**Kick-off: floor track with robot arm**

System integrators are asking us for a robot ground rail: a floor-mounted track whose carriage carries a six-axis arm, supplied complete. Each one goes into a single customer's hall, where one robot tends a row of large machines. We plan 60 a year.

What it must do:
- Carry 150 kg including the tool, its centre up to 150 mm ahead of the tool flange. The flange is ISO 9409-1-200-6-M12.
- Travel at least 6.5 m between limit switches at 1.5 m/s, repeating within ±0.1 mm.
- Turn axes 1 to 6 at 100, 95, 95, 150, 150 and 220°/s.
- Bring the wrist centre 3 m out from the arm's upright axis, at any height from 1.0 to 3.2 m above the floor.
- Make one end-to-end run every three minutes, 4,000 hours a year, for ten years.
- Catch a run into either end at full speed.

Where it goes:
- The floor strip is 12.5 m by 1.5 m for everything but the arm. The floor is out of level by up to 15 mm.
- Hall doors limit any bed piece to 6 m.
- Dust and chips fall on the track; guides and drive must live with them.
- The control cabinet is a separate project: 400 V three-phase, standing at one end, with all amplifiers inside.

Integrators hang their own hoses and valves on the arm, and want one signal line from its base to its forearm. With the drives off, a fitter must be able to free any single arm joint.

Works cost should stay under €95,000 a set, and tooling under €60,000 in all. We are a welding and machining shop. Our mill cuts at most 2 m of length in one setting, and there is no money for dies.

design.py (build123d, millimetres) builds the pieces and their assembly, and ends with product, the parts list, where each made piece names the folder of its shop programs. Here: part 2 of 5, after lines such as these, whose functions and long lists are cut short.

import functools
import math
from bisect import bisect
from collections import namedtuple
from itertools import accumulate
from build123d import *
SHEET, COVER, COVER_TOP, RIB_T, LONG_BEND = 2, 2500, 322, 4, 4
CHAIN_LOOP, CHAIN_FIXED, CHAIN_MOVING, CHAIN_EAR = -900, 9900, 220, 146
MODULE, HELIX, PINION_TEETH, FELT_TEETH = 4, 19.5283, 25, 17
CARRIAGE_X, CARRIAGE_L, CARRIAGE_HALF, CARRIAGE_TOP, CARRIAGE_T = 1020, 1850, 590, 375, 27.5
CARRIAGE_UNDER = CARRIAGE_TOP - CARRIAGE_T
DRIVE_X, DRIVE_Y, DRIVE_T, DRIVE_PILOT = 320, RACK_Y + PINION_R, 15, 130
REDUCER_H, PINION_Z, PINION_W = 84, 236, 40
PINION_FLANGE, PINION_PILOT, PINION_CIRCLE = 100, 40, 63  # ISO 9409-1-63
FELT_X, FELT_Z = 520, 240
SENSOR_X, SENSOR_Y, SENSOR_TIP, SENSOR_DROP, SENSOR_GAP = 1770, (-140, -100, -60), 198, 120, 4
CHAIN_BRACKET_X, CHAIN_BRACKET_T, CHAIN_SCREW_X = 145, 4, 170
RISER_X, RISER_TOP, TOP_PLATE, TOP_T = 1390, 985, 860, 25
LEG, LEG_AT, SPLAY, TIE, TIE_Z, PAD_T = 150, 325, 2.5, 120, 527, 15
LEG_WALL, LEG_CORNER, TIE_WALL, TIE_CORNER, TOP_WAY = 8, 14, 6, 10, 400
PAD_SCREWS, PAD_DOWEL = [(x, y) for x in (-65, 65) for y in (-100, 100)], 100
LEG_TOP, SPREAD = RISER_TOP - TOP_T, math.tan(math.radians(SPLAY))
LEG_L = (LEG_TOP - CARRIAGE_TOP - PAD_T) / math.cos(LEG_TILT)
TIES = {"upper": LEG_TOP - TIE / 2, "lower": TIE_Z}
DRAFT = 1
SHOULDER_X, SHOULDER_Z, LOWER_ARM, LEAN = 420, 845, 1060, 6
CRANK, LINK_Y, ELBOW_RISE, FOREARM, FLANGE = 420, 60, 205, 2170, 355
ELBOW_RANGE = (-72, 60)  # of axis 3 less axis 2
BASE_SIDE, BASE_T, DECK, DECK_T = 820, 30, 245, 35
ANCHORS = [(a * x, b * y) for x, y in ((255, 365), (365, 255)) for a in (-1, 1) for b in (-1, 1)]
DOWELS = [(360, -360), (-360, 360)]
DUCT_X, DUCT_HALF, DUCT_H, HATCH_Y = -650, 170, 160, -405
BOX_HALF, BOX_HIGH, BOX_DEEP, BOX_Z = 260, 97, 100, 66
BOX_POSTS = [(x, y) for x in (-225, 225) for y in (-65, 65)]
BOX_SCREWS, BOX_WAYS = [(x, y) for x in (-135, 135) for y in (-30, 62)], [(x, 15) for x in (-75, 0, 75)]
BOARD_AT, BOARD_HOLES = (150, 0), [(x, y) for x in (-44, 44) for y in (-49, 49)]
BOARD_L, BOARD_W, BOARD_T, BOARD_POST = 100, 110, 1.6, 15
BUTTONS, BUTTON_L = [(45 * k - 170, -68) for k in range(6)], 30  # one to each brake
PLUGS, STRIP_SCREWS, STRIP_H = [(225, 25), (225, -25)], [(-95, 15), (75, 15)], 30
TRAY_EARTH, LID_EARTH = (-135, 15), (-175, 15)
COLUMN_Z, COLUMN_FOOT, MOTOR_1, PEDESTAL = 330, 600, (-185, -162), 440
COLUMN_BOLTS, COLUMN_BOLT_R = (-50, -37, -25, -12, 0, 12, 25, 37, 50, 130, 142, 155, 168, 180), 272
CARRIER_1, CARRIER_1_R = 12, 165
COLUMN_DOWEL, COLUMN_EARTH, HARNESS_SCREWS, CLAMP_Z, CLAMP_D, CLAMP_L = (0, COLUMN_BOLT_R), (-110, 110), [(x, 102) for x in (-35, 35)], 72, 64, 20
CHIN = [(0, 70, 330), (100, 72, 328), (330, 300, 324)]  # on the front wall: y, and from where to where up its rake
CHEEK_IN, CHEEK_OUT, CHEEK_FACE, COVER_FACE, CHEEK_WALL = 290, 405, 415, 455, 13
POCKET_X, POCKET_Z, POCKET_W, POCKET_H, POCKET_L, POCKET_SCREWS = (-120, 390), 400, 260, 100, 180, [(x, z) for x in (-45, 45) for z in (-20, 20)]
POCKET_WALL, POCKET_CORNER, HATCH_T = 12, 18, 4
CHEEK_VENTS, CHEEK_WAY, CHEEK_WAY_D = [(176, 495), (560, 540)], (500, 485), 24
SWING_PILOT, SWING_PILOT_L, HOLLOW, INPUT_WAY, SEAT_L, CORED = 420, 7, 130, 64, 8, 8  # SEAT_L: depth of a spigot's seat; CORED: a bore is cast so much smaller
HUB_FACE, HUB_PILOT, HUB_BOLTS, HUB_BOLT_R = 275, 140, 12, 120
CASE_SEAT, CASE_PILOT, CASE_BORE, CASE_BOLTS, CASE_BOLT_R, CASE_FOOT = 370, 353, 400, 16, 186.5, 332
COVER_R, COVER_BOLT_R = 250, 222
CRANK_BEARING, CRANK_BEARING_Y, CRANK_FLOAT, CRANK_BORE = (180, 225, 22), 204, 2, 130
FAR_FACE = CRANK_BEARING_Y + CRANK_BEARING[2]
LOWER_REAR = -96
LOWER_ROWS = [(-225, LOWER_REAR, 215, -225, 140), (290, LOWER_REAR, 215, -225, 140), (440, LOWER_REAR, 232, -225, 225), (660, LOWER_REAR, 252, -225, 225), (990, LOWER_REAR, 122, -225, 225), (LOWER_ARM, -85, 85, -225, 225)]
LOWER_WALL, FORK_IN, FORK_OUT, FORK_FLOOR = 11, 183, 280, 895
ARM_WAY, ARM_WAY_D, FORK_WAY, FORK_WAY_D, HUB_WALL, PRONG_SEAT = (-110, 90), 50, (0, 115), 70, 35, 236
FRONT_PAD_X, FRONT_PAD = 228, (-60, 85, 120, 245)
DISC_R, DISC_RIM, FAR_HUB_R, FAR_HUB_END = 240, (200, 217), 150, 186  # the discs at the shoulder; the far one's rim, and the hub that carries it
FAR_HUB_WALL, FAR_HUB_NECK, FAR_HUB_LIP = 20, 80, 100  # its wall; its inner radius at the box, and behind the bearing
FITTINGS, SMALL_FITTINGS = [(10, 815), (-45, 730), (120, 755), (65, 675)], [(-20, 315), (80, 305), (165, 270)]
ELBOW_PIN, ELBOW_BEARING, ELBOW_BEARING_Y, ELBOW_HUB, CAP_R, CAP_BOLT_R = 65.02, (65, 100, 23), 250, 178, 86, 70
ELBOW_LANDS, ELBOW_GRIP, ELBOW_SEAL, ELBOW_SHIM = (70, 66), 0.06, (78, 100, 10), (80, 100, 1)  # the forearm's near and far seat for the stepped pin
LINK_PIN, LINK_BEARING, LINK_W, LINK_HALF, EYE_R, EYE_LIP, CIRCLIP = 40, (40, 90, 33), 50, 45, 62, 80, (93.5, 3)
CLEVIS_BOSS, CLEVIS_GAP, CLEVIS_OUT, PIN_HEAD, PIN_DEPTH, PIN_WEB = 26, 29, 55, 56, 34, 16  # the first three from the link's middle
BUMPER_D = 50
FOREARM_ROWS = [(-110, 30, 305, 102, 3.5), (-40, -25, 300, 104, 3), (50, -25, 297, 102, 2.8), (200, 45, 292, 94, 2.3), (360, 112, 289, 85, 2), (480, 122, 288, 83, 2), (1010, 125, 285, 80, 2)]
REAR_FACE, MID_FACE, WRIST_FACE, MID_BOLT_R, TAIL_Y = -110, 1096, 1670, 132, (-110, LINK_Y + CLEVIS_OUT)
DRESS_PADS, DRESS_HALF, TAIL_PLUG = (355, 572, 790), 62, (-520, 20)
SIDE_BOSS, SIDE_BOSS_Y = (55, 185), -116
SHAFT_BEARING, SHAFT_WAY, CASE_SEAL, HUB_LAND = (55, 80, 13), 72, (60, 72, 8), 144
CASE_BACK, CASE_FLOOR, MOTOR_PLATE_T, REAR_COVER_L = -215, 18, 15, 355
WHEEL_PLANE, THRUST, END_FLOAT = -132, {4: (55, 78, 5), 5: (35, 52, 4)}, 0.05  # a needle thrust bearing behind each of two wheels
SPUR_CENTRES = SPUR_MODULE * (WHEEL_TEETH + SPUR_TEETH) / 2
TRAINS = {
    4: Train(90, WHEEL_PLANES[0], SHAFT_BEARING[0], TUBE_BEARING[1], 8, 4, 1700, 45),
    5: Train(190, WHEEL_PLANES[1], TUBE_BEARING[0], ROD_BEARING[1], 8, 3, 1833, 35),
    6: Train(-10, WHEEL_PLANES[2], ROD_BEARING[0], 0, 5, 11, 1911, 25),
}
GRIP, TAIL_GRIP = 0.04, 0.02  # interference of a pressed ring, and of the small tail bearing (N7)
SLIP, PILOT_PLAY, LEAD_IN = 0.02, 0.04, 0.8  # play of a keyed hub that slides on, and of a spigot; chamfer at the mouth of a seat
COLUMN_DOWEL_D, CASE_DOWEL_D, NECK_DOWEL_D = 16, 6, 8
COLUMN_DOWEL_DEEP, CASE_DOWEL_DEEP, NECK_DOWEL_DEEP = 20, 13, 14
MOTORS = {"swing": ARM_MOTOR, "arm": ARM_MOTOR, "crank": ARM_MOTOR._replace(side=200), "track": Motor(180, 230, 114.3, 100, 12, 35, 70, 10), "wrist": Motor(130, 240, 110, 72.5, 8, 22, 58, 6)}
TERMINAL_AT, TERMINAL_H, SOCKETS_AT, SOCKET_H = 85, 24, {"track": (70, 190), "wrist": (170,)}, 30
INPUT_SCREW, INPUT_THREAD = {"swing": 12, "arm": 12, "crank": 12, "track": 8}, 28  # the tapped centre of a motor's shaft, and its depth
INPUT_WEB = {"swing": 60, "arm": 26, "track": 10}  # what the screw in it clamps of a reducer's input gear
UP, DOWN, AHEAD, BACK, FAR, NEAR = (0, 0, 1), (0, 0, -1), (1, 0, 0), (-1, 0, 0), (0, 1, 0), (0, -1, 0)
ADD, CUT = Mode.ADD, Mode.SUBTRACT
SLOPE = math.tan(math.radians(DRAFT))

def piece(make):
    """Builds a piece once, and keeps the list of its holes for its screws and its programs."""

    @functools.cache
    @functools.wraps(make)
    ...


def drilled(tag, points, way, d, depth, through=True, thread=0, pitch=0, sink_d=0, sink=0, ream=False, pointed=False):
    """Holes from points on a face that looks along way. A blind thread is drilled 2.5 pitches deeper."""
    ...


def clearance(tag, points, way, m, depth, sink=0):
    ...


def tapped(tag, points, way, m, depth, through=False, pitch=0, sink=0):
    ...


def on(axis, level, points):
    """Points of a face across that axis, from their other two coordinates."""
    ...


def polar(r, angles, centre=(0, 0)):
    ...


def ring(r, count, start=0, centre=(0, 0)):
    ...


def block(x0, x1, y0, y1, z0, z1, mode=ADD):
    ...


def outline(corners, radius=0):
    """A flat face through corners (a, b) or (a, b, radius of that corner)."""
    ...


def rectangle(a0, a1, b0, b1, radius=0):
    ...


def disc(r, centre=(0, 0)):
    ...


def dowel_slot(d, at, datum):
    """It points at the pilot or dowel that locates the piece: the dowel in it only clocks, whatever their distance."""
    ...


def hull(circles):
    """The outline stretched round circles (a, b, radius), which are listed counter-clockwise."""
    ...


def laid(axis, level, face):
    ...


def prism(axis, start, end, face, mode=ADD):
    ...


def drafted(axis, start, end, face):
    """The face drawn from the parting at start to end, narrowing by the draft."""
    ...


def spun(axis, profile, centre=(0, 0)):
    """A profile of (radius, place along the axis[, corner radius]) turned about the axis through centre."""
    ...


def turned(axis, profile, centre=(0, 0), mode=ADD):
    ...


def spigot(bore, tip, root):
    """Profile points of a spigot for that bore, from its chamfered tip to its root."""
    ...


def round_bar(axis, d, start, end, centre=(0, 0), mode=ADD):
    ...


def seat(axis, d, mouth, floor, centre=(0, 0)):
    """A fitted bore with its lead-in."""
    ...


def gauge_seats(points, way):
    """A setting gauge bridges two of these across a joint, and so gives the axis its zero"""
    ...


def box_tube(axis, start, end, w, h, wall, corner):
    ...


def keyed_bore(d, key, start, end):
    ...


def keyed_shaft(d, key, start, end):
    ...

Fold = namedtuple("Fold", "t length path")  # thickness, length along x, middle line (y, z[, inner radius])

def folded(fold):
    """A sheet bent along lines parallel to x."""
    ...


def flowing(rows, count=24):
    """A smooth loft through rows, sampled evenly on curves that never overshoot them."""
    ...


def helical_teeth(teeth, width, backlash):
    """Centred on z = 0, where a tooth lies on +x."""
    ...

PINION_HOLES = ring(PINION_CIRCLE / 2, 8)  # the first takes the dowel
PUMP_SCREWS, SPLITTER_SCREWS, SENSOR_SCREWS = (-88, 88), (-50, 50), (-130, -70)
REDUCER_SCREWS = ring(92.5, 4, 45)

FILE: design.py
CHAIN_BRACKET_FOLD = Fold(CHAIN_BRACKET_T, 170, [(-172, 62), (-172, CHAIN_BRACKET_T / 2), (172, CHAIN_BRACKET_T / 2), (172, 62)])


@piece
def make_chain_bracket():
    with BuildPart() as p:
        folded(CHAIN_BRACKET_FOLD)
        clearance("floor", [(CHAIN_SCREW_X - CHAIN_BRACKET_X, s * CHAIN_EAR, CHAIN_BRACKET_T) for s in (-1, 1)], UP, 8, CHAIN_BRACKET_T)
    return p.part


SENSOR_FOLD = Fold(6, 120, [(-20, -3), (36, -3), (36, 3 - SENSOR_DROP), (-20, 3 - SENSOR_DROP)])


@piece
def make_sensor_bracket():  # its x runs across the bed
    with BuildPart() as p:
        folded(SENSOR_FOLD)
        tapped("carriage", [(y - SENSOR_Y[1], 0, 0) for y in SENSOR_SCREWS], UP, 6, SENSOR_FOLD.t, True)
        tapped("sensor", [(y - SENSOR_Y[1], 0, -SENSOR_DROP) for y in SENSOR_Y], DOWN, 18, SENSOR_FOLD.t, True, 1)
    return p.part


@piece
def make_sensor():
    """Its lock nut bears on z = 0."""
    with BuildPart() as p:
        round_bar("Z", 18, -26, CARRIAGE_UNDER - SENSOR_DROP - SENSOR_TIP)
        prism("Z", 0, 4, outline(ring(13.8, 6)))
    return p.part


@piece
def make_pump():  # it stands inside the riser, where its cartridge is changed
    with BuildPart() as p:
        prism("Z", 0, 10, rectangle(-98, 98, -56, 56, 8))
        prism("X", -78, 78, rectangle(-44, 44, 2, 92, 30))
        clearance("carriage", [(x, 0, 10) for x in PUMP_SCREWS], UP, 6, 10)
    return p.part


@piece
def make_splitter():
    with BuildPart() as p:
        block(-15, 15, -62, 62, -26, 0)
        tapped("carriage", [(0, y, 0) for y in SPLITTER_SCREWS], UP, 6, 12)
    return p.part


@piece
def make_felt_axle():
    with BuildPart() as p:
        turned("Z", [(0, -19), (13, -19), (13, -15.2), (6, -15.2), (6, 15.2), (15, 15.2), (15, CARRIAGE_UNDER - FELT_Z - 15), (0, CARRIAGE_UNDER - FELT_Z - 15)])
        tapped("carriage", [(0, 0, CARRIAGE_UNDER - FELT_Z - 15)], UP, 10, 20)
    return p.part


@piece
def make_felt_gear():
    with BuildPart() as p:
        helical_teeth(FELT_TEETH, 30, 0.5)
        round_bar("Z", 12.1, -15, 15, mode=CUT)
    return p.part


@piece
def make_motor(kind):
    """Servo with brake and encoder; the flange face is z = 0 and the shaft points down."""
    m = MOTORS[kind]
    half = m.side / 2
    with BuildPart() as p:
        if kind in ("swing", "arm", "crank"):
            cut = half * 0.6
            round_bar("Z", 2 * m.bolt_r + 36, 0, 30)
            prism("Z", 30, m.length, outline([(half, cut), (cut, half), (-cut, half), (-half, cut), (-half, -cut), (-cut, -half), (cut, -half), (half, -cut)], 6))
            chamfer(p.edges().group_by(Axis.Z)[-1], 4)
            prism("Y", 2 - half, -half - TERMINAL_H, rectangle(-38, 38, TERMINAL_AT - 45, TERMINAL_AT + 45, 8))  # terminal box
            if kind == "swing":  # wells down its corners, so that it is unscrewed from above
                clearance("flange", on("Z", m.length, ring(m.bolt_r, 4, 45)), UP, m.bolt, m.length, m.length - 20)
            else:
                tapped("flange", on("Z", 0, ring(m.bolt_r, 4, 45)), DOWN, m.bolt, 24)
        else:
            flange, cut = m.bolt * 1.5, m.bolt_r * math.sqrt(0.5) - m.bolt * 1.05
            prism("Z", 0, flange, rectangle(-half, half, -half, half, 8))
            corner = [(half, cut), (cut, cut, m.bolt), (cut, half)]
            prism("Z", flange, m.length, outline([(c[0] * a - c[1] * b, c[0] * b + c[1] * a, *c[2:]) for a, b in ((1, 0), (0, 1), (-1, 0), (0, -1)) for c in corner], 3))
            turned("Z", [(0, m.length), (half * 0.6, m.length), (half * 0.56, m.length + half * 0.88, 10), (0, m.length + half * 0.88)])  # encoder
            clearance("flange", on("Z", flange, ring(m.bolt_r, 4, 45)), UP, m.bolt, flange)
            for z in SOCKETS_AT[kind]:
                round_bar("Y", 34, half - 1, half + SOCKET_H, (0, z))  # socket with its keyed plug
        round_bar("Z", m.spigot - PILOT_PLAY, -5, 0)
        round_bar("Z", m.shaft + 0.06, -5, 30, mode=CUT)
        round_bar("Z", m.side * 0.5, 30, m.length * 0.7, mode=CUT)
    return p.part


@piece
def make_rotor(kind):
    m = MOTORS[kind]
    with BuildPart() as p:
        keyed_shaft(m.shaft, m.key, -m.reach, -10)
        round_bar("Z", m.shaft, -10, 31)
        round_bar("Z", m.side * 0.5 - 1, 30.1, m.length * 0.7 - 0.1)
        if kind in INPUT_SCREW:
            tapped("input", [(0, 0, -m.reach)], DOWN, INPUT_SCREW[kind], INPUT_THREAD)
    return p.part


@piece
def make_input_gear(kind, d, length):
    """A reducer's input, keyed on the motor's shaft and screwed against its end; z = 0 is the motor's flange."""
    m = MOTORS[kind]
    with BuildPart() as p:
        round_bar("Z", d - 0.1, -length, -8)
        chamfer(p.edges().group_by(Axis.Z)[0], LEAD_IN)
        seat("Z", m.shaft + SLIP, -8, -m.reach)
        keyed_bore(m.shaft + SLIP, m.key, -m.reach, -8)
        clearance("shaft", [(0, 0, -length)], DOWN, INPUT_SCREW[kind], length - m.reach, length - m.reach - INPUT_WEB[kind])
    return p.part


PLANET_NOSE, PINION_TOP = -105, PINION_Z + PINION_W - CARRIAGE_TOP - DRIVE_T


@piece
def make_planetary():
    """z = 0 is its mounting face."""
    m = MOTORS["track"]
    with BuildPart() as p:
        round_bar("Z", DRIVE_PILOT - PILOT_PLAY, PLANET_NOSE, 0)
        prism("Z", 0, REDUCER_H - 24, rectangle(-80, 80, -80, 80, 18))
        prism("Z", REDUCER_H - 24, REDUCER_H, rectangle(-m.side / 2, m.side / 2, -m.side / 2, m.side / 2, 8))
        round_bar("Z", m.spigot, REDUCER_H - 6, REDUCER_H, mode=CUT)
        round_bar("Z", 56, -6, REDUCER_H, mode=CUT)
        turned("Z", [(0, PLANET_NOSE), (PINION_FLANGE / 2 + 0.03, PLANET_NOSE), (PINION_FLANGE / 2 + 0.03, -60), (52, -60), (52, -5), (0, -5)], mode=CUT)
        tapped("plate", on("Z", 0, REDUCER_SCREWS), DOWN, 10, 22)
        tapped("motor", on("Z", REDUCER_H, ring(m.bolt_r, 4, 45)), UP, m.bolt, 24, True)
    return p.part


@piece
def make_planet_carrier():
    r = PINION_FLANGE / 2
    with BuildPart() as p:
        turned("Z", [(0, PINION_TOP - 8), *spigot(PINION_PILOT, PINION_TOP - 8, PINION_TOP), (r, PINION_TOP), (r, -59.9), (51.5, -59.9), (51.5, -5.1), (0, -5.1)])
        tapped("pinion", on("Z", PINION_TOP, PINION_HOLES[1:]), DOWN, 10, 23)
        drilled("dowel", on("Z", PINION_TOP, PINION_HOLES[:1]), DOWN, 10, 16, False, ream=True)
    return p.part


@piece
def make_riser_leg():
    """It hangs from z = 0, both ends mitred for the splay."""
    with BuildPart() as p:
        box_tube("Z", -LEG_L - 20, 20, LEG, LEG, LEG_WALL, LEG_CORNER)
        for z, way in ((0, -1), (-LEG_L, 1)):
            split(bisect_by=Plane((0, 0, z), z_dir=Vector(SPREAD, SPREAD, 1) * way))
    return p.part


def leg_centre(z):
    return LEG_AT + SPREAD * (LEG_TOP - z)


def tie_half(level):
    """Half a rail's length, less the root gap of its weld."""
    return leg_centre(TIES[level]) - LEG / 2 / math.cos(math.radians(SPLAY)) - 0.05


@piece
def make_riser_rail(level):
    half = tie_half(level)
    with BuildPart() as p:
        box_tube("X", -half - 10, half + 10, TIE, TIE, TIE_WALL, TIE_CORNER)
        for s in (-1, 1):
            split(bisect_by=Plane((s * half, 0, 0), z_dir=(-s, 0, -SPREAD)))
        drilled("vent", [(0, 0, -TIE / 2)], DOWN, 6, TIE_WALL)
    return p.part


@piece
def make_riser_pad():
    with BuildPart() as p:
        prism("Z", 0, PAD_T, rectangle(-100, 100, -125, 125, 6))
        clearance("carriage", on("Z", PAD_T, PAD_SCREWS), UP, 16, PAD_T)
        drilled("dowel", [(0, PAD_DOWEL, PAD_T)], UP, 16, PAD_T, ream=True)  # reamed with the carriage plate once the riser is set
        drilled("vent", [(0, 0, PAD_T)], UP, 16, PAD_T)
    return p.part


@piece
def make_riser_top():
    with BuildPart() as p:
        prism("Z", -TOP_T, 0, rectangle(-TOP_PLATE / 2, TOP_PLATE / 2, -TOP_PLATE / 2, TOP_PLATE / 2, 12))
        round_bar("Z", TOP_WAY, -TOP_T, 0, mode=CUT)  # cable way
        tapped("arm", on("Z", 0, ANCHORS), UP, 20, TOP_T, True)
        drilled("dowel", on("Z", 0, DOWELS), UP, 16, TOP_T, ream=True)
    return p.part


# ======================================================================== arm: base and column

DUCT_FACE = Pos(DUCT_X, 0, 0) * Rot(0, DRAFT, 0) * Location(Plane((0, 0, BOX_Z), x_dir=NEAR, z_dir=BACK))
HATCH_FACE = Pos(0, HATCH_Y, 0) * Rot(-DRAFT, 0, 0) * Location(Plane((0, 0, 106), x_dir=AHEAD, z_dir=NEAR))
HATCH_SCREWS = [(x, y) for x in (-112, 112) for y in (-48, 48)]
BASE_MOUTH, BASE_BORE, BOX_WAY_D = 345, 160, 50


def placed(face, points):
    return [(face * Pos(*p)).position for p in points]


def normal(place):
    return tuple(round(v, 6) + 0.0 for v in place.z_axis.direction)


@functools.cache
def base_outside():
    with BuildPart() as p:
        add(drafted("Z", 0, BASE_T, rectangle(-BASE_SIDE / 2, BASE_SIDE / 2, -BASE_SIDE / 2, BASE_SIDE / 2, 25)))
        turned("Z", [(0, 10), (398, 10), (386, 130, 190), (305, 228, 30), (235, 236), (228, DECK), (0, DECK)])
        add(drafted("Z", 0, DUCT_H, rectangle(DUCT_X, -250, -DUCT_HALF, DUCT_HALF, 15)))
        add(drafted("Z", 0, 180, rectangle(-140, 140, HATCH_Y, -200, 12)))
    return p.part


@functools.cache
def base_room():
    with BuildPart() as p:
        turned("Z", [(0, 0), (BASE_MOUTH, 0), (BASE_MOUTH, BASE_T), (382, BASE_T, 10), (373, 126, 175), (297, DECK - DECK_T, 20), ((BASE_BORE - CORED) / 2, DECK - DECK_T), ((BASE_BORE - CORED) / 2, DECK), (0, DECK)])
        prism("X", DUCT_X + 18, -200, rectangle(14 - DUCT_HALF, DUCT_HALF - 14, 16, DUCT_H - 12, 12))
        prism("Y", HATCH_Y + 18, -200, rectangle(-126, 126, BASE_T + 8, 167, 12))
    return p.part


@piece
def make_base():
    with BuildPart() as p:
        add(base_outside())
        add(base_room(), mode=CUT)
        seat("Z", BASE_BORE, DECK, DECK - DECK_T - 1)
        gauge_seats([(-420, 0, DUCT_H)], UP)
        clearance("anchor", on("Z", BASE_T, ANCHORS), UP, 20, BASE_T, 4)
        drilled("dowel", on("Z", BASE_T, DOWELS), UP, 16, BASE_T, ream=True)
        tapped("carrier", on("Z", DECK, ring(CARRIER_1_R, CARRIER_1)), UP, 16, DECK_T, True)
        drilled("drain", on("Z", DECK, ring(262, 4, 45)), UP, 12, DECK_T)
        drilled("ways", placed(DUCT_FACE, BOX_WAYS), normal(DUCT_FACE), BOX_WAY_D, 19)
        tapped("box", placed(DUCT_FACE, BOX_SCREWS), normal(DUCT_FACE), 6, 19, True)
        tapped("earth", placed(DUCT_FACE, [TRAY_EARTH]), normal(DUCT_FACE), 6, 19, True)
        drilled("hatch way", placed(HATCH_FACE, [(0, 0)]), normal(HATCH_FACE), 50, 22)
        tapped("hatch", placed(HATCH_FACE, HATCH_SCREWS), normal(HATCH_FACE), 6, 19, True)
    return p.part


@piece
def make_hatch():
    with BuildPart() as p:
        prism("Z", 0, HATCH_T, rectangle(-130, 130, -68, 68, 6))
        clearance("base", on("Z", HATCH_T, HATCH_SCREWS), UP, 6, HATCH_T)
    return p.part


TRAY_FOLD = Fold(SHEET, 2 * BOX_HALF, [(-BOX_HIGH, BOX_DEEP + SHEET - 0.5), (-BOX_HIGH, SHEET / 2), (BOX_HIGH, SHEET / 2), (BOX_HIGH, BOX_DEEP + SHEET - 0.5)])
LID_FOLD = Fold(SHEET, 2 * BOX_HIGH + SHEET, [(-BOX_HALF - 2, -BOX_DEEP - SHEET), (-BOX_HALF - 2, SHEET / 2), (BOX_HALF + 2, SHEET / 2), (BOX_HALF + 2, -BOX_DEEP - SHEET)])


@piece
def make_box_tray():
    with BuildPart() as p:
        folded(TRAY_FOLD)
        clearance("base", on("Z", SHEET, BOX_SCREWS), UP, 6, SHEET)
        clearance("post", on("Z", 0, BOX_POSTS), DOWN, 6, SHEET)
        clearance("earth", on("Z", SHEET, [TRAY_EARTH]), UP, 6, SHEET)
        drilled("ways", on("Z", SHEET, BOX_WAYS), UP, BOX_WAY_D + 2, SHEET)
    return p.part


def on_lid(points):
    """The lid lies a quarter turn round from the tray."""
    return [(y, -x) for x, y in points]


@piece
def make_box_lid():
    with BuildPart() as p:
        folded(LID_FOLD)
        clearance("post", on("Z", SHEET, on_lid(BOX_POSTS)), UP, 6, SHEET)
        clearance("board", on("Z", SHEET, on_lid([(BOARD_AT[0] + x, BOARD_AT[1] + y) for x, y in BOARD_HOLES])), UP, 3, SHEET)
        clearance("strip", on("Z", SHEET, on_lid(STRIP_SCREWS)), UP, 5, SHEET)
        clearance("earth", on("Z", SHEET, on_lid([LID_EARTH])), UP, 6, SHEET)
        drilled("plug", on("Z", SHEET, on_lid(PLUGS)), UP, 20.5, SHEET)
        drilled("button", on("Z", SHEET, on_lid(BUTTONS)), UP, 16.5, SHEET)
    return p.part


@piece
def make_post(m, length, across):
    with BuildPart() as p:
        prism("Z", 0, length, outline(ring(across / math.sqrt(3), 6)))
        tapped("top", [(0, 0, length)], UP, m, 2 * m)
        tapped("foot", [(0, 0, 0)], DOWN, m, 2 * m)
    return p.part


@piece
def make_terminal_strip():
    with BuildPart() as p:
        block(STRIP_SCREWS[0][0] - 10, STRIP_SCREWS[1][0] + 10, -10, 40, -STRIP_H, 0)
        tapped("lid", on("Z", 0, STRIP_SCREWS), UP, 5, 12)
    return p.part


EYELET_T, EYELET_END = 1, (22, 0, 3.5)


@piece
def make_earth_lug():
    with BuildPart() as p:
        prism("Z", 0, EYELET_T, disc(6.5) + rectangle(0, 14, -3, 3) - disc(3.25))
        round_bar("X", 6.6, 10, EYELET_END[0], EYELET_END[1:])
    return p.part


@piece
def make_grommet(hole, length, bore):
    r = hole / 2 + 0.2
    with BuildPart() as p:
        turned("Z", [(bore / 2, -length), (r - 0.6, -length), (r, 1 - length), (r, 0), (r + 4, 0), (r + 4, 3, 1), (bore / 2, 3)])
    return p.part


@piece
def make_plug(length):
    """A bulkhead socket with its plug; the M20 thread points down."""
    with BuildPart() as p:
        turned("Z", [(0, -14), (10, -14), (10, 0), (16, 0), (16, 6), (20, 8), (20, 0.55 * length), (13, 0.55 * length + 10), (13, length - 25), (6, length), (0, length)])
    return p.part


@piece
def make_button():
    """It lies sunk in its collar, so that it isn't pressed by chance; the M16 thread points down."""
    with BuildPart() as p:
        turned("Z", [(0, -BUTTON_L), (7, -BUTTON_L), (7, -14), (8, -14), (8, 0), (11, 0), (11, 7, 1), (8, 7), (8, 3), (0, 3)])
    return p.part


@piece
def make_board():  # brake supply: two fuses, and for each brake its plug, its button's plug, a blocking diode and a suppressor; a timer lets the buttons open brakes 2 to 5 only in short pulses
    with BuildPart() as p:
        prism("Z", 0, BOARD_T, rectangle(-BOARD_L / 2, BOARD_L / 2, -BOARD_W / 2, BOARD_W / 2))
        drilled("post", on("Z", BOARD_T, BOARD_HOLES), UP, 3.2, BOARD_T)
    return p.part


SHOULDER = (SHOULDER_X, SHOULDER_Z)
RING_R, RING_FLAT, FLOOR_TOP = 272, 3, 362
CROWN = SHOULDER_Z + RING_R - RING_FLAT  # it stands on this flat while its foot is milled
RAKE = [(510, 340), (SHOULDER_X + RING_R, 665)]
FLOOR = Pos(0, 0, FLOOR_TOP) * Rot(DRAFT, 0, 0)  # the far half of the column's floor
COVER_BOLTS = ring(COVER_BOLT_R, 8, 22.5, SHOULDER)
COLUMN_SLOT = dowel_slot(COLUMN_DOWEL_D, COLUMN_DOWEL, (0, 0))


def cheek_profile(inset=0):
    """Tail, back, ring round the shoulder and raked front."""
    top = polar(RING_R / math.cos(math.radians(39.5)), (39.5, 118.5), SHOULDER)
    face = outline([(-235, 340, 34), (*RAKE[0], 50), (*RAKE[1], 160), (*top[0], RING_R - 2), (*top[1], RING_R - 2), (-28, 462, 30), (-235, 462, 34)])
    face = (face & rectangle(-300, 800, 0, CROWN)).faces()[0]
    face = face.fillet_2d(60, face.vertices().group_by(Axis.Y)[-1])
    return Face(face.outer_wire().offset_2d(-inset)) if inset else face


@functools.cache
def column_blank():
    """Both cheeks and all between them."""
    with BuildPart() as p:
        half = drafted("Y", 0, CHEEK_OUT, cheek_profile())
        add(half.fillet(20, half.faces().sort_by(Axis.Y)[-1].edges()))
        turned("Y", [(0, CHEEK_OUT - 30), (COVER_R + 4, CHEEK_OUT - 30), (COVER_R + 2, CHEEK_FACE), (0, CHEEK_FACE)], SHOULDER)
        add(Solid.make_loft([laid("Y", y, rectangle(x, -150, 340 + y * SLOPE, 400 - y * SLOPE, 6)).outer_wire() for y, x in ((0, -325), (255, -312), (CHEEK_IN - 2, -270))], True))
        (x0, z0), (x1, z1) = RAKE
        rake = Pos(x0, z0) * Rot(0, 0, math.degrees(math.atan2(z1 - z0, x1 - x0)))
        add(Solid.make_loft([laid("Y", y, rake * rectangle(low, high, 1.5 * y * SLOPE - 12, 20, 6)).outer_wire() for y, low, high in CHIN], True))
        mirror(about=Plane.XZ)
        round_bar("Z", COLUMN_FOOT, COLUMN_Z, 355)
    return p.part


@functools.cache
def column_gap():
    """The space between the cheeks, above the floor and behind the front wall."""
    face = outline([(-380, FLOOR_TOP), (488, FLOOR_TOP, 40), (665, 660), (760, 660), (760, 1180), (100, 1180), (-380, 520)])
    with BuildPart() as p:
        add(drafted("Y", 0, CHEEK_IN, face))
        mirror(about=Plane.XZ)
    return p.part


@functools.cache
def column_room():  # the gap, the hollow cheeks, their bores as cast and the cable way
    with BuildPart() as cheek:
        prism("Y", CHEEK_IN + CHEEK_WALL, CHEEK_OUT - CHEEK_WALL - 3, Face(cheek_profile(CHEEK_WALL + 8).outer_wire()))
        round_bar("Y", CASE_BORE + 2 * CHEEK_WALL, CASE_FOOT, CHEEK_FACE, SHOULDER, CUT)
        for at in COVER_BOLTS:
            round_bar("Y", 36, CHEEK_FACE - 38, CHEEK_FACE, at, CUT)  # boss
        round_bar("Y", CASE_PILOT + 17, CHEEK_IN - 5, CASE_FOOT, SHOULDER)
        round_bar("Y", CASE_PILOT - CORED, CASE_FOOT, CASE_SEAT + CORED / 2, SHOULDER)
        round_bar("Y", CASE_BORE - CORED, CASE_SEAT + CORED / 2, CHEEK_FACE, SHOULDER)
    with BuildPart() as p:
        add(column_gap())
        turned("Z", [(60, FLOOR_TOP - 5), (120, FLOOR_TOP - 5), (118, PEDESTAL), (60, PEDESTAL)], MOTOR_1, CUT)
        prism("Z", FLOOR_TOP - 8, PEDESTAL - 18, disc(105, MOTOR_1) - [disc(17, at) for at in ring(MOTORS["arm"].bolt_r, 4, 45, MOTOR_1)])  # the pedestal is hollow
        add([cheek.part, cheek.part.mirror(Plane.XZ)])
        round_bar("Z", INPUT_WAY, COLUMN_Z, FLOOR_TOP + 10, MOTOR_1)
        turned("Z", [(0, COLUMN_Z), ((SWING_PILOT - CORED) / 2, COLUMN_Z), ((SWING_PILOT - CORED) / 2, COLUMN_Z + SWING_PILOT_L), (HOLLOW / 2, COLUMN_Z + SWING_PILOT_L), (HOLLOW / 2, FLOOR_TOP + 6), (0, FLOOR_TOP + 6)])
    return p.part

@piece
def make_column():
    m = MOTORS["arm"]
    with BuildPart() as p:
        add(column_blank() + column_gap())
        add(column_room(), mode=CUT)
        seat("Z", SWING_PILOT, COLUMN_Z, COLUMN_Z + SWING_PILOT_L)  # pilot of reducer 1
        prism("Z", COLUMN_Z, COLUMN_Z + COLUMN_DOWEL_DEEP, COLUMN_SLOT, CUT)  # its dowel brings motor 1 over the reducer's input
        seat("Z", m.spigot, PEDESTAL, PEDESTAL - SEAT_L, MOTOR_1)
        clearance("swing", on("Z", 370, polar(COLUMN_BOLT_R, COLUMN_BOLTS)), UP, 16, 370 - COLUMN_Z, 18)
        tapped("motor 1", on("Z", PEDESTAL, ring(m.bolt_r, 4, 45, MOTOR_1)), UP, m.bolt, 24)
        drilled("drain", on("Z", 370, [(400, -200), (400, 0), (400, 200), (-265, 200)]), UP, 12, 30)
        tapped("harness", placed(FLOOR, on("Z", 0.1, HARNESS_SCREWS)), normal(FLOOR), 8, 15)
        tapped("earth", placed(FLOOR, on("Z", 0.1, [COLUMN_EARTH])), normal(FLOOR), 6, 14)
        gauge_seats([(-300, 0, FLOOR_TOP + 0.1), *((SHOULDER_X, y, CROWN - 300 * SLOPE) for y in (-310, 310))], UP)
        for s, way in ((-1, NEAR), (1, FAR)):
            seat("Y", CASE_BORE, s * CHEEK_FACE, s * CASE_SEAT, SHOULDER)
            seat("Y", CASE_PILOT, s * CASE_SEAT, s * (CASE_FOOT - 1), SHOULDER)
            tapped(f"case {s}", on("Y", s * CASE_SEAT, ring(CASE_BOLT_R, CASE_BOLTS, 11.25, SHOULDER)), way, 12, 26)
            tapped(f"cover {s}", on("Y", s * CHEEK_FACE, COVER_BOLTS), way, 16, 28)
            tapped(f"pocket {s}", on("Y", s * CHEEK_OUT, [(x + a, POCKET_Z + b) for x in POCKET_X for a, b in POCKET_SCREWS]), way, 16, CHEEK_WALL + 3, True)
            drilled(f"way {s}", on("Y", s * CHEEK_OUT, [CHEEK_WAY]), way, CHEEK_WAY_D, CHEEK_OUT - CHEEK_IN)
            drilled(f"vent {s}", on("Y", s * CHEEK_OUT, CHEEK_VENTS), way, 12, CHEEK_OUT - CHEEK_IN)
    return p.part


@piece
def make_fork_pocket():  # open at both ends, for a fork-lift tine
    with BuildPart() as p:
        box_tube("X", -POCKET_L / 2, POCKET_L / 2, POCKET_W, POCKET_H, POCKET_WALL, POCKET_CORNER)
        clearance("column", on("Y", -POCKET_W / 2, POCKET_SCREWS), NEAR, 16, POCKET_WALL)
        drilled("key way", on("Y", POCKET_W / 2, POCKET_SCREWS), FAR, 18, POCKET_WALL)  # a straight key reaches the screws through these
    return p.part


HARNESS_FOLD = Fold(3, 110, [(-50, CLAMP_Z - 1.5), (72, CLAMP_Z - 1.5), (72, 1.5), (125, 1.5)])
HARNESS = dict(zip(("wrist 6", "motor 3", "wrist 4", "motor 1", "wrist 5", "motor 2"), zip((13, 16) * 3, ring(18, 6)))) | {"tool": (8, (0, 0)), "earth": (5, (0, 25.5))}  # each cable's size and place


@piece
def make_harness_bracket():  # it holds the clamp over the hollow of axis 1
    with BuildPart() as p:
        folded(HARNESS_FOLD)
        clearance("floor", on("Z", HARNESS_FOLD.t, HARNESS_SCREWS), UP, 8, HARNESS_FOLD.t)
        drilled("clamp", [(0, CLAMP_Z * SLOPE, CLAMP_Z)], UP, CLAMP_D, HARNESS_FOLD.t)
    return p.part


@piece
def make_harness_clamp():
    with BuildPart() as p:
        add(make_grommet(CLAMP_D, CLAMP_L, 0))
        for d, at in HARNESS.values():
            round_bar("Z", d, -CLAMP_L, 3, at, CUT)
    return p.part


DRUM_1 = COLUMN_Z - DECK


@piece
def make_carrier_1():
    """The standing part of the hollow reducer of axis 1; z = 0 is the base's deck."""
    with BuildPart() as p:
        turned("Z", [(69, -10), *spigot(BASE_BORE, -10, 0), (190, 0), (190, 20), (200, 20), (200, 60), (190, 60), (190, 80), (69, 80)])
        clearance("base", on("Z", 80, ring(CARRIER_1_R, CARRIER_1)), UP, 16, 80, 17)
    return p.part


@piece
def make_cable_tube():
    """It lines the reducer's hollow and the column's, so that the cables touch no metal"""
    with BuildPart() as p:
        turned("Z", [(56, -10, 4), (69, -10), (69, 80), (61, 80), (61, 135, 2), (56, 135, 2)])
    return p.part


@piece
def make_case_1():
    with BuildPart() as p:
        turned("Z", [(190.05, 4), (292, 4), (296, 8), (296, DRUM_1), *spigot(SWING_PILOT, DRUM_1 + 5, DRUM_1)[::-1], (190.05, DRUM_1 + 5), (190.05, 60.05), (200.05, 60.05), (200.05, 19.95), (190.05, 19.95)])
        round_bar("Z", 60, 40, DRUM_1, MOTOR_1, CUT)
        tapped("column", on("Z", DRUM_1, polar(COLUMN_BOLT_R, COLUMN_BOLTS)), UP, 16, 30)
        drilled("dowel", on("Z", DRUM_1, [COLUMN_DOWEL]), UP, COLUMN_DOWEL_D, 23, False, ream=True)
    return p.part


CASE_TOP = CASE_SEAT + 35 - HUB_FACE


@piece
def make_shoulder_case():
    """The case of the reducer of axis 2 or 3; z = 0 is its output face, +z points outward."""
    flange = CASE_SEAT - HUB_FACE
    with BuildPart() as p:
        turned("Z", [(150.05, 17), *spigot(CASE_PILOT, 17, flange), (197.5, flange), (197.5, CASE_TOP), (150.05, CASE_TOP), (150.05, 100.05), (160.05, 100.05), (160.05, 39.95), (150.05, 39.95)])
        clearance("cheek", on("Z", CASE_TOP, ring(CASE_BOLT_R, CASE_BOLTS, 11.25)), UP, 12, 35, 13)
    return p.part


@piece
def make_shoulder_output():
    with BuildPart() as p:
        turned("Z", [(0, -8), *spigot(HUB_PILOT, -8, 0), (150, 0), (150, 40), (160, 40), (160, 100), (150, 100), (150, CASE_TOP), (30, CASE_TOP), (30, 60), (0, 60)])
        clearance("hub", on("Z", CASE_TOP, ring(HUB_BOLT_R, HUB_BOLTS)), UP, 16, CASE_TOP, 17)
    return p.part


COVER_T, COVER_SPIGOT, COVER_EDGE, COVER_PILOT = COVER_FACE - CHEEK_FACE, 8, 10, CASE_BORE - PILOT_PLAY


@piece
def make_motor_cover():
    m = MOTORS["arm"]
    with BuildPart() as p:
        turned("Z", [(m.spigot / 2, -COVER_SPIGOT), (COVER_PILOT / 2, -COVER_SPIGOT), (COVER_PILOT / 2, 0), (COVER_R, 0), (COVER_R, COVER_T, COVER_EDGE), (m.spigot / 2 + LEAD_IN, COVER_T), (m.spigot / 2, COVER_T - LEAD_IN)])
        clearance("cheek", on("Z", COVER_T, ring(COVER_BOLT_R, 8, 22.5)), UP, 16, COVER_T, 6)
        clearance("motor", on("Z", -COVER_SPIGOT, ring(m.bolt_r, 4, 45)), DOWN, m.bolt, COVER_T + COVER_SPIGOT, 16)
    return p.part


# ======================================================================== arm: lower arm, crank and link


def arm_section(z, rear, front, near, far, inset, radius):
    """A box section whose sides lean in from the parting at x = 0."""
    rear, front, near, far = rear + inset, front - inset, near + inset, far - inset
    corners = [(rear, near - rear * SLOPE), (0, near, 0), (front, near + front * SLOPE), (front, far - front * SLOPE), (0, far, 0), (rear, far + rear * SLOPE)]
    return laid("Z", z, outline(corners, radius)).outer_wire()


def fork_gap(more=0):
    """The gap between the prongs; its floor falls to the rear for the forearm's tail, and is scooped at the front for its body."""
    def section(x, floor, corner):
        half = FORK_IN + abs(x) * SLOPE + more
        return laid("X", x, outline([(-half, floor - more, corner), (half, floor - more, corner), (half, 1300), (-half, 1300)])).outer_wire()

    return Solid.make_loft([section(-130, FORK_FLOOR - 175, 70), section(0, FORK_FLOOR, 70), section(300, FORK_FLOOR - 90, 150)], True)


def lower_box(inset, radius):
    with BuildPart() as p:
        add(Solid.make_loft([arm_section(*row, inset, radius) for row in LOWER_ROWS], True))
        prism("Y", -300, 300, rectangle(-300, 300, -300, 0) - disc(LOWER_ROWS[0][2] + 1 - inset), CUT)
    return p.part


@functools.cache
def lower_arm_outside():
    elbow = (0, LOWER_ARM)
    with BuildPart() as p:
        add(lower_box(0, 16))
        add(drafted("X", 0, FRONT_PAD_X, rectangle(*FRONT_PAD, 12)))  # pad on the front
        for s in (-1, 1):
            turned("Y", [(0, s * 170), (104, s * 170), (104, s * 235), (100, s * (FORK_OUT - 4)), (92, s * FORK_OUT), (0, s * FORK_OUT)], elbow)
        add(fork_gap(), mode=CUT)
        turned("Y", [(0, -HUB_FACE), (156, -HUB_FACE), (160, -HUB_FACE + 5), (DISC_R, -HUB_FACE + 14, 8), (DISC_R, -182, 8), (0, -150)])
        turned("Y", [(0, 120), (FAR_HUB_R, 120), (FAR_HUB_R, FAR_HUB_END, 14), *((DISC_R, y, 5) for y in DISC_RIM), (128, 223), (124, FAR_FACE), (0, FAR_FACE)])
    return p.part


@functools.cache
def lower_arm_room():
    with BuildPart() as p:
        add(lower_box(LOWER_WALL, 8))
        add(fork_gap(LOWER_WALL + 3), mode=CUT)
        block(-300, 300, -300, 300, FORK_FLOOR - 5, 1200, CUT)
        turned("Y", [(0, -HUB_FACE), ((HUB_PILOT - CORED) / 2, -HUB_FACE), ((HUB_PILOT - CORED) / 2, HUB_WALL - HUB_FACE), (150, HUB_WALL - HUB_FACE), (160, -254), (227, -248, 6), (227, -193, 6), (0, -162)])
        side, hollow = LOWER_ROWS[0][4], FAR_HUB_R - FAR_HUB_WALL
        relief = [(FAR_HUB_NECK, side, 4), (hollow, side + 2, 10), (hollow, FAR_HUB_END, 14), (FAR_HUB_LIP, FAR_HUB_END + 4, 4)]  # the far hub is cored out behind the bearing's seat
        turned("Y", [(0, 100), (FAR_HUB_NECK, 100), *relief, (FAR_HUB_LIP, CRANK_BEARING_Y + 4), ((CRANK_BEARING[1] - CORED) / 2, CRANK_BEARING_Y + 4), ((CRANK_BEARING[1] - CORED) / 2, FAR_FACE), (0, FAR_FACE)])
        round_bar("Z", FORK_WAY_D, 700, FORK_FLOOR + 40, FORK_WAY)  # cable way to the forearm
    return p.part


def fork_bores():
    """The prongs' bores as cast."""
    r = (ELBOW_BEARING[1] - CORED) / 2
    return spun("Y", [(0, -FORK_OUT), (r, -FORK_OUT), (r, -PRONG_SEAT - 4), (r + 7, -PRONG_SEAT), (r + 7, PRONG_SEAT), (r, PRONG_SEAT + 4), (r, FORK_OUT), (0, FORK_OUT)], (0, LOWER_ARM))


@piece
def make_lower_arm():
    near, elbow = LOWER_ROWS[0][3], (0, LOWER_ARM)
    with BuildPart() as p:
        add(lower_arm_outside())
        add([lower_arm_room(), fork_bores()], mode=CUT)
        seat("Y", HUB_PILOT, -HUB_FACE, HUB_WALL + 1 - HUB_FACE)
        seat("Y", CRANK_BEARING[1], FAR_FACE, CRANK_BEARING_Y - CRANK_FLOAT)  # the outer ring floats: the two reducers fix the shoulder's width
        tapped("hub", on("Y", -HUB_FACE, ring(HUB_BOLT_R, HUB_BOLTS)), NEAR, 16, HUB_WALL, True)
        for s, way in ((-1, NEAR), (1, FAR)):
            seat("Y", ELBOW_BEARING[1], s * FORK_OUT, s * PRONG_SEAT, elbow)
            tapped(f"cap {s}", on("Y", s * FORK_OUT, ring(CAP_BOLT_R, 6, 0, elbow)), way, 8, 18)
            for x, z in FITTINGS:  # for dress packs and valves
                tapped(f"fitting {s}", [(x, s * (-near - abs(x) * SLOPE), z)], Vector(math.copysign(SLOPE, x), s, 0).normalized(), 12, LOWER_WALL + 3, True)
        tapped("small", on("Y", near, SMALL_FITTINGS), NEAR, 16, LOWER_WALL + 4, True)
        drilled("way", [(LOWER_REAR, *ARM_WAY)], BACK, ARM_WAY_D, LOWER_WALL)  # cable way
        tapped("bumper", [(LOWER_REAR, LINK_Y, LOWER_ARM / 2)], BACK, 10, LOWER_WALL, True)
        gauge_seats([(0, -243, DISC_R)], UP)
    return p.part


LINK_SWING = math.radians(90 + LEAN + ELBOW_RANGE[0])  # the least angle between link and crank
BUMPER_H = round(CRANK * math.sin(LINK_SWING) - LINK_HALF + LOWER_REAR, 1)


@piece
def make_bumper():
    """The link meets it at both ends of the elbow's range"""
    with BuildPart() as p:
        turned("Z", [(0, -10), (5, -10), (5, 0), (BUMPER_D / 2, 0), (BUMPER_D / 2, BUMPER_H, 4), (0, BUMPER_H)])
    return p.part


PIN_AT = (-CRANK, 0)


def link_room(side, boss=CLEVIS_BOSS):
    """The slot of a clevis, which the link's eye and bar sweep. side: 1 in the forearm, where the link hangs below and the pin's head is on the far side; -1 in the crank."""
    apex = (LINK_HALF + 6) / math.cos(LINK_SWING)
    edge = apex - 260 * math.tan(LINK_SWING)
    fan = outline([(x, side * z) for x, z in ((0, apex), (260, edge), (260, -200), (-260, -200), (-260, edge))])
    with BuildPart() as p:
        prism("Y", LINK_Y - CLEVIS_GAP, LINK_Y + CLEVIS_GAP, Pos(*PIN_AT) * (fan + disc(EYE_R + 6)))
        block(-CRANK - 170, -CRANK - 5, LINK_Y - CLEVIS_GAP, LINK_Y + CLEVIS_GAP, -120, 33)  # it is open to the rear
        round_bar("Y", PIN_HEAD - 4, LINK_Y - side * CLEVIS_GAP, LINK_Y - side * boss, PIN_AT, CUT)
    return p.part


def pin_floor(side):
    """Where the head of a link pin's screw bears."""
    return LINK_Y - side * (CLEVIS_BOSS + PIN_DEPTH + PIN_WEB)


def clevis(side):
    """The pin bears on both sides of the link: with its head in the outer lug, and with its shank in the boss"""
    boss = LINK_Y - side * CLEVIS_BOSS
    add(link_room(side), mode=CUT)
    seat("Y", PIN_HEAD, LINK_Y + side * CLEVIS_OUT, LINK_Y, PIN_AT)
    seat("Y", LINK_PIN, boss, boss - side * PIN_DEPTH, PIN_AT)
    clearance("pin", on("Y", pin_floor(side), [PIN_AT]), (0, -side, 0), 16, PIN_WEB)


CRANK_PARTING, CRANK_FACES, CRANK_HUB, HUB_RECESS, BOSS_ROOM, CRANK_SEAT = 256, (229, 283), 205, 310, 66, CRANK_BEARING[0] + 0.02  # the seat is m5
CRANK_LEVER = [(0, 0, CRANK_HUB), (*PIN_AT, EYE_R + 2), (20 - CRANK, -58, 42)]
CRANK_ARM = [(*PIN_AT, EYE_R), (20 - CRANK, -56, 41), (-265, -95, 25), (-275, -28, 22)]  # it reaches across to the link
CRANK_LUGS, CRANK_LUG_R = [(25, 70), (-45, -20)], 235


def crank_lug(start, end):
    face = (outline([*polar(120, (end, start)), *polar(400, (start, end))]) & disc(CRANK_LUG_R)).faces()[0]
    return face.fillet_2d(8, face.vertices())


@functools.cache
def crank_outside():
    with BuildPart() as p:
        add([drafted("Y", CRANK_PARTING, y, face) for y in CRANK_FACES for face in (hull(CRANK_LEVER), *(crank_lug(*lug) for lug in CRANK_LUGS))])
        add(drafted("Y", CRANK_FACES[0] + 6, LINK_Y - CLEVIS_OUT, hull(CRANK_ARM)))
        turned("Y", [(0, FAR_FACE), (96, FAR_FACE), (97, 240), (0, 240)])
        turned("Y", [(0, HUB_FACE + 3), (160, HUB_FACE + 3), (162, CRANK_FACES[1]), (0, CRANK_FACES[1])], mode=CUT)
    return p.part


def boss_room():
    return spun("Y", [(0, pin_floor(-1)), (BOSS_ROOM / 2 - 4, pin_floor(-1), 6), (BOSS_ROOM / 2, CRANK_FACES[1]), (0, CRANK_FACES[1])], PIN_AT)


ARM_HOLLOW = [(-345, -66, 17), (-283, -76, 19), (-290, -42, 14)]


def arm_hollow():
    """Through the crank's arm; it is longer where it is clear of the clevis."""
    with BuildPart() as p:
        prism("Y", LINK_Y - CLEVIS_OUT, CRANK_FACES[1], hull(ARM_HOLLOW))
        prism("Y", LINK_Y + CLEVIS_GAP + 14, CRANK_FACES[1], hull([(-378, -64, 14), (-283, -76, 20), (-290, -42, 15), (-345, -35, 18)]))
    return p.part


@piece
def make_crank():
    near, far = CRANK_FACES
    with BuildPart() as p:
        add(crank_outside())
        round_bar("Y", CRANK_SEAT, CRANK_BEARING_Y, FAR_FACE)
        round_bar("Y", HUB_RECESS, HUB_FACE, far, mode=CUT)
        round_bar("Y", CRANK_BORE, CRANK_BEARING_Y, HUB_FACE, mode=CUT)
        seat("Y", HUB_PILOT, HUB_FACE, HUB_FACE - SEAT_L - 2)
        tapped("hub", on("Y", HUB_FACE, ring(HUB_BOLT_R, HUB_BOLTS)), FAR, 16, HUB_FACE - near, True)
        add([boss_room(), arm_hollow()], mode=CUT)
        clevis(-1)
        drilled("lift", on("Y", far, [(-300, 50), (-205, -110), *polar(184, (-50, 50))]), FAR, 10, far - near)
        gauge_seats([(0, CRANK_PARTING + 10, CRANK_HUB)], UP)
    return p.part


EYE_SEAT, LINK_WEB, CLIP_GROOVE = LINK_BEARING[2] / 2, 12, CIRCLIP[1] + 0.15
LINK_HOLES = (200, LOWER_ARM / 2, LOWER_ARM - 200)


@functools.cache
def link_outside():
    with BuildPart() as p:
        add(drafted("Y", 0, LINK_W / 2 - 3, rectangle(-LINK_HALF, LINK_HALF, 0, LOWER_ARM, 5)))
        add(Solid.make_loft([laid("Y", y, rectangle(-half, half, 110 - half, LOWER_ARM - 110 + half, half - 4)).outer_wire() for y, half in ((LINK_WEB / 2, 31), (LINK_W / 2, 35))]), mode=CUT)  # I section
        for z in (0, LOWER_ARM):
            turned("Y", [(0, 0), (EYE_R, 0), (EYE_R - 1, LINK_W / 2), (0, LINK_W / 2)], (0, z))
        mirror(about=Plane.XZ)
    return p.part


@piece
def make_link():
    """Each bearing lies between a lip and a DIN 472 ring."""
    with BuildPart() as p:
        add(link_outside())
        for z in (0, LOWER_ARM):
            seat("Y", LINK_BEARING[1] - GRIP, -LINK_W / 2, EYE_SEAT, (0, z))
            round_bar("Y", CIRCLIP[0], -EYE_SEAT - CLIP_GROOVE, -EYE_SEAT, (0, z), CUT)
            round_bar("Y", EYE_LIP, EYE_SEAT, LINK_W / 2, (0, z), CUT)
        drilled("tie", [(0, -LINK_WEB / 2, z) for z in LINK_HOLES], NEAR, 9, LINK_WEB)  # for cable ties
    return p.part


@piece
def make_circlip():
    r, thick = CIRCLIP[0] / 2, CIRCLIP[1]
    eyes = polar(r - 5.5, (-14, 14))
    with BuildPart() as p:
        prism("Z", 0, thick, disc(r) - disc(r - 6, (1.6, 0)) - rectangle(0, r, -9, 9) + [disc(5, at) for at in eyes] - [disc(1.75, at) for at in eyes])
    return p.part


PIN_L = EYE_SEAT + CLEVIS_BOSS + PIN_DEPTH - 2
PIN_STEP, PIN_END = (PIN_L - EYE_SEAT + y for y in (CLEVIS_GAP - 2, CLEVIS_OUT))
PIN_R, PIN_HEAD_R = ((d - 0.01) / 2 for d in (LINK_PIN, PIN_HEAD))
LINK_PIN_PROFILE = [(0, 0), (PIN_R - 1.5, 0), (PIN_R, 3), (PIN_R, PIN_L), (25, PIN_L), (25, PIN_STEP), (PIN_HEAD_R - 1, PIN_STEP), (PIN_HEAD_R, PIN_STEP + 2), (PIN_HEAD_R, PIN_END - 1), (PIN_HEAD_R - 1, PIN_END), (0, PIN_END)]
ELBOW_END, CAP_LIP = ELBOW_BEARING_Y + ELBOW_BEARING[2], ELBOW_BEARING_Y + ELBOW_BEARING[2] + ELBOW_SHIM[2] - FORK_OUT
# The elbow pin from its far end: diameter, from, to. Each land is pressed only into its own seat, and the collar stops the pin and carries the near seal.
ELBOW_STEPS = [
    (ELBOW_PIN, 4 - ELBOW_END, -ELBOW_HUB),
    (ELBOW_LANDS[1] + ELBOW_GRIP, 3 - ELBOW_HUB, HUB_LAND - 6),
    (ELBOW_LANDS[0] + ELBOW_GRIP, HUB_LAND, ELBOW_HUB),
    (ELBOW_SEAL[0], ELBOW_HUB, ELBOW_BEARING_Y),
    (ELBOW_PIN, ELBOW_BEARING_Y, ELBOW_END - 4),
]
ELBOW_PIN_PROFILE = [(0, -ELBOW_END), (ELBOW_PIN / 2 - 1.5, -ELBOW_END), *((d / 2, z) for d, *ends in ELBOW_STEPS for z in ends), (ELBOW_PIN / 2 - 1.5, ELBOW_END), (0, ELBOW_END)]
CAP_PROFILE = [(0, 0), (43, 0), (43, CAP_LIP), (49.2, CAP_LIP), (49.93, CAP_LIP + 0.8), (49.93, 0), (CAP_R, 0), (CAP_R, 11), (CAP_R - 2, 13), (0, 13)]
SPACERS = {  # bore, outside, length
    "link": (LINK_PIN + 0.2, 50, CLEVIS_BOSS - EYE_SEAT),
    "elbow": (ELBOW_BEARING[0] + 0.2, ELBOW_SEAL[0], ELBOW_BEARING_Y - ELBOW_HUB),
    "wheel": (TRAINS[4].d + 0.1, CASE_SEAL[0], REAR_FACE - SHAFT_BEARING[2] / 2 - WHEEL_PLANE),
}


def spacer_profile(kind):
    bore, d, length = SPACERS[kind]
    return [(bore / 2, 0), (d / 2 - 0.5, 0), (d / 2, 0.5), (d / 2, length - 0.5), (d / 2 - 0.5, length), (bore / 2, length)]


@piece
def make_link_pin():
    with BuildPart() as p:
        turned("Z", LINK_PIN_PROFILE)
        tapped("lug", [(0, 0, 0)], DOWN, 16, 30)
    return p.part


@piece
def make_elbow_pin():
    with BuildPart() as p:
        turned("Z", ELBOW_PIN_PROFILE)
        tapped("puller", [(0, 0, ELBOW_END)], UP, 20, 35)
    return p.part


@piece
def make_spacer(kind):
    with BuildPart() as p:
        turned("Z", spacer_profile(kind))
    return p.part


@piece
def make_elbow_cap():
    with BuildPart() as p:
        turned("Z", CAP_PROFILE)
        clearance("fork", on("Z", 13, ring(CAP_BOLT_R, 6)), UP, 8, 13, 8.5)
    return p.part


@piece
def make_shaft_seal(size):
    lip, r, w = size[0] / 2 - 0.2, size[1] / 2 + 0.1, size[2]
    with BuildPart() as p:
        turned("Z", [(r, 0), (r, w), (r - 2, w), (r - 2, 2), (lip + 3, 2), (lip + 3, w - 1), (lip + 1.5, w - 1), (lip, w - 2.5), (lip + 1.5, 4), (lip + 1.5, 0)])
    return p.part


@piece
def make_race(size, outer):
    bore, d, w = size[0] / 2, size[1] / 2, size[2] / 2
    land, track, play = bore + 0.4 * (d - bore), bore + 0.6 * (d - bore), 0.02 * outer
    between = [(land + play, w), (land + play, w / 2 + play), (track + play, w / 2 + play), (track + play, -w / 2 - play), (land + play, -w / 2 - play), (land + play, -w)]
    with BuildPart() as p:
        turned("Z", [(d if outer else bore, -w), (d if outer else bore, w), *between])
    return p.part


# ======================================================================== arm: forearm and wrist drives

AXIS_4 = (0, ELBOW_RISE)
FOREARM_WALL, MID_T, CASE_BOLTS_R, TAIL_WALL, TAIL_WAY, TAIL_LEAD = 12, 28, 66, 14, 40, 12
TAIL_TOP, TAIL_LEAD_AT, TAIL_ROOM, TAIL_TIES = 48, (-530, -45), LINK_Y - CLEVIS_GAP - TAIL_WALL, [(-330, 5), (-250, 14), (-170, 20)]


@functools.cache
def forearm_outside():
    tail = outline([(0, -50), (-150, -20, 100), (-335, -20, 30), (-392, -52, 30), (-575, -50, 10), (-575, TAIL_TOP, 10), (-260, TAIL_TOP, 100), (-120, 88), (0, 88)])
    with BuildPart() as p:
        add(flowing([(REAR_FACE + 2, *FOREARM_ROWS[0][1:]), *FOREARM_ROWS[1:]]))
        prism("Z", -100, 400, outline([(REAR_FACE + 4, 0), (REAR_FACE + 7, 150), (REAR_FACE - 20, 150), (REAR_FACE - 20, -150), (REAR_FACE + 7, -150)]), CUT)
        turned("X", [(0, REAR_FACE), (90, REAR_FACE), (90, REAR_FACE + 30), (0, REAR_FACE + 30)], AXIS_4)
        turned("X", [(0, 940), (76, 940), (88, 1030, 60), (112, 1058, 10), (MID_D / 2, MID_FACE - MID_T + 2, 4), (MID_D / 2, MID_FACE), (0, MID_FACE)], AXIS_4)
        turned("Y", [(0, -ELBOW_HUB), (62, -ELBOW_HUB), (76, -100), (78, 0), (76, 100), (62, ELBOW_HUB), (0, ELBOW_HUB)])
        add([drafted("Y", 0, y, tail) for y in TAIL_Y])
        add([drafted("Y", 0, y, rectangle(x - 18, x + 18, ELBOW_RISE + 45, ELBOW_RISE + 92, 6)) for x in DRESS_PADS for y in (-DRESS_HALF, DRESS_HALF)])
        turned("Y", [(0, -60), (24, -60), (18, SIDE_BOSS_Y), (0, SIDE_BOSS_Y)], SIDE_BOSS)  # boss on the near side
    return p.part


@functools.cache
def forearm_room():
    with BuildPart() as p:
        rows = [(x, low + FOREARM_WALL + 2, high - FOREARM_WALL, half - FOREARM_WALL, fullness) for x, low, high, half, fullness in FOREARM_ROWS]
        add(flowing([(REAR_FACE + MID_T, 40, *rows[0][2:]), *rows[2:-1], (MID_FACE - 45, *rows[-1][1:])], 12))
        tail = outline([(-30, -25), (-150, -5), (-340, -5), (-396, -37), (-560, -35), (-560, 33), (-255, 33), (-115, 72), (-30, 72)], 8)
        prism("Y", TAIL_Y[0] + TAIL_WALL, TAIL_ROOM, tail)
        prism("Y", TAIL_ROOM, TAIL_Y[1] - TAIL_WALL, tail & rectangle(-225, 0, -100, 100))
        hub = [((ELBOW_BEARING[0] - CORED) / 2, ELBOW_HUB), ((ELBOW_BEARING[0] - CORED) / 2, HUB_LAND), (55, HUB_LAND, 8), (63, 100)]  # hollow between the pin's two seats
        turned("Y", [(0, ELBOW_HUB), *hub, *((r, -y, *corner) for r, y, *corner in hub[::-1]), (0, -ELBOW_HUB)])
        round_bar("Y", 76, pin_floor(1), TAIL_ROOM, PIN_AT, CUT)
        round_bar("Y", TAIL_WAY, TAIL_Y[0], pin_floor(1) - 10, PIN_AT)
        round_bar("X", SHAFT_WAY, REAR_FACE, MID_FACE, AXIS_4)
    return p.part


@piece
def make_forearm():
    near, far = TAIL_Y
    with BuildPart() as p:
        add(forearm_outside())
        add(forearm_room(), mode=CUT)
        for s, d in zip((-1, 1), ELBOW_LANDS):
            seat("Y", d, s * ELBOW_HUB, 0)
        clevis(1)
        seat("X", SHAFT_BEARING[1], REAR_FACE, REAR_FACE + SHAFT_SEAT, AXIS_4)
        seat("X", SHAFT_BEARING[1], MID_FACE, MID_FACE - SEAT_L, AXIS_4)  # this bearing floats
        tapped("case", on("X", REAR_FACE, ring(CASE_BOLTS_R, 6, 0, AXIS_4)), BACK, 10, 20)
        tapped("flange", on("X", MID_FACE, ring(MID_BOLT_R, 12, 15, AXIS_4)), AHEAD, 12, MID_T + 4, True)
        tapped("plug", on("Y", near, [TAIL_PLUG]), NEAR, 20, TAIL_WALL, True, 1.5)
        drilled("lead", [(*TAIL_LEAD_AT, TAIL_TOP + TAIL_LEAD_AT[1] * SLOPE)], Vector(0, -SLOPE, 1).normalized(), TAIL_LEAD, TAIL_WALL + 1)
        drilled("tie", on("Y", near, TAIL_TIES), NEAR, 10, TAIL_WALL)
        drilled("tie", on("Y", far, TAIL_TIES), FAR, 10, far - TAIL_ROOM)
        tapped("dress", [(x, y, ELBOW_RISE + 92) for x in DRESS_PADS for y in (-45, 45)], UP, 8, 12)
    return p.part


def motor_centre(n):
    return polar(SPUR_CENTRES, [TRAINS[n].angle])[0]


def lobes(middle, lobe, blend):
    face = disc(middle).fuse(*(disc(lobe, motor_centre(n)) for n in TRAINS)).clean().faces()[0]
    return face.fillet_2d(blend, [v for v in face.vertices() if abs(math.hypot(v.X, v.Y) - middle) < 0.01 and any(abs(math.dist((v.X, v.Y), motor_centre(n)) - lobe) < 0.01 for n in TRAINS)])


CASE_DEEP, CASE_OUTSIDE, CASE_INSIDE = REAR_FACE - CASE_BACK, (100, 72, 25), (86, 58, 12)
CASE_SCREWS = [p for n in TRAINS for p in polar(65, [TRAINS[n].angle + a for a in (-80, 0, 80)], motor_centre(n))]
CASE_DOWELS = [polar(65, [TRAINS[n].angle + a], motor_centre(n))[0] for n, a in ((5, -40), (6, 40))]
PLATE_SLOT = dowel_slot(CASE_DOWEL_D, *CASE_DOWELS)
OIL_PLUGS, SHAFT_SEAT, TAIL_RELIEF = [(0, 170), (-150, -60)], SHAFT_BEARING[2] / 2, 28  # filler and drain
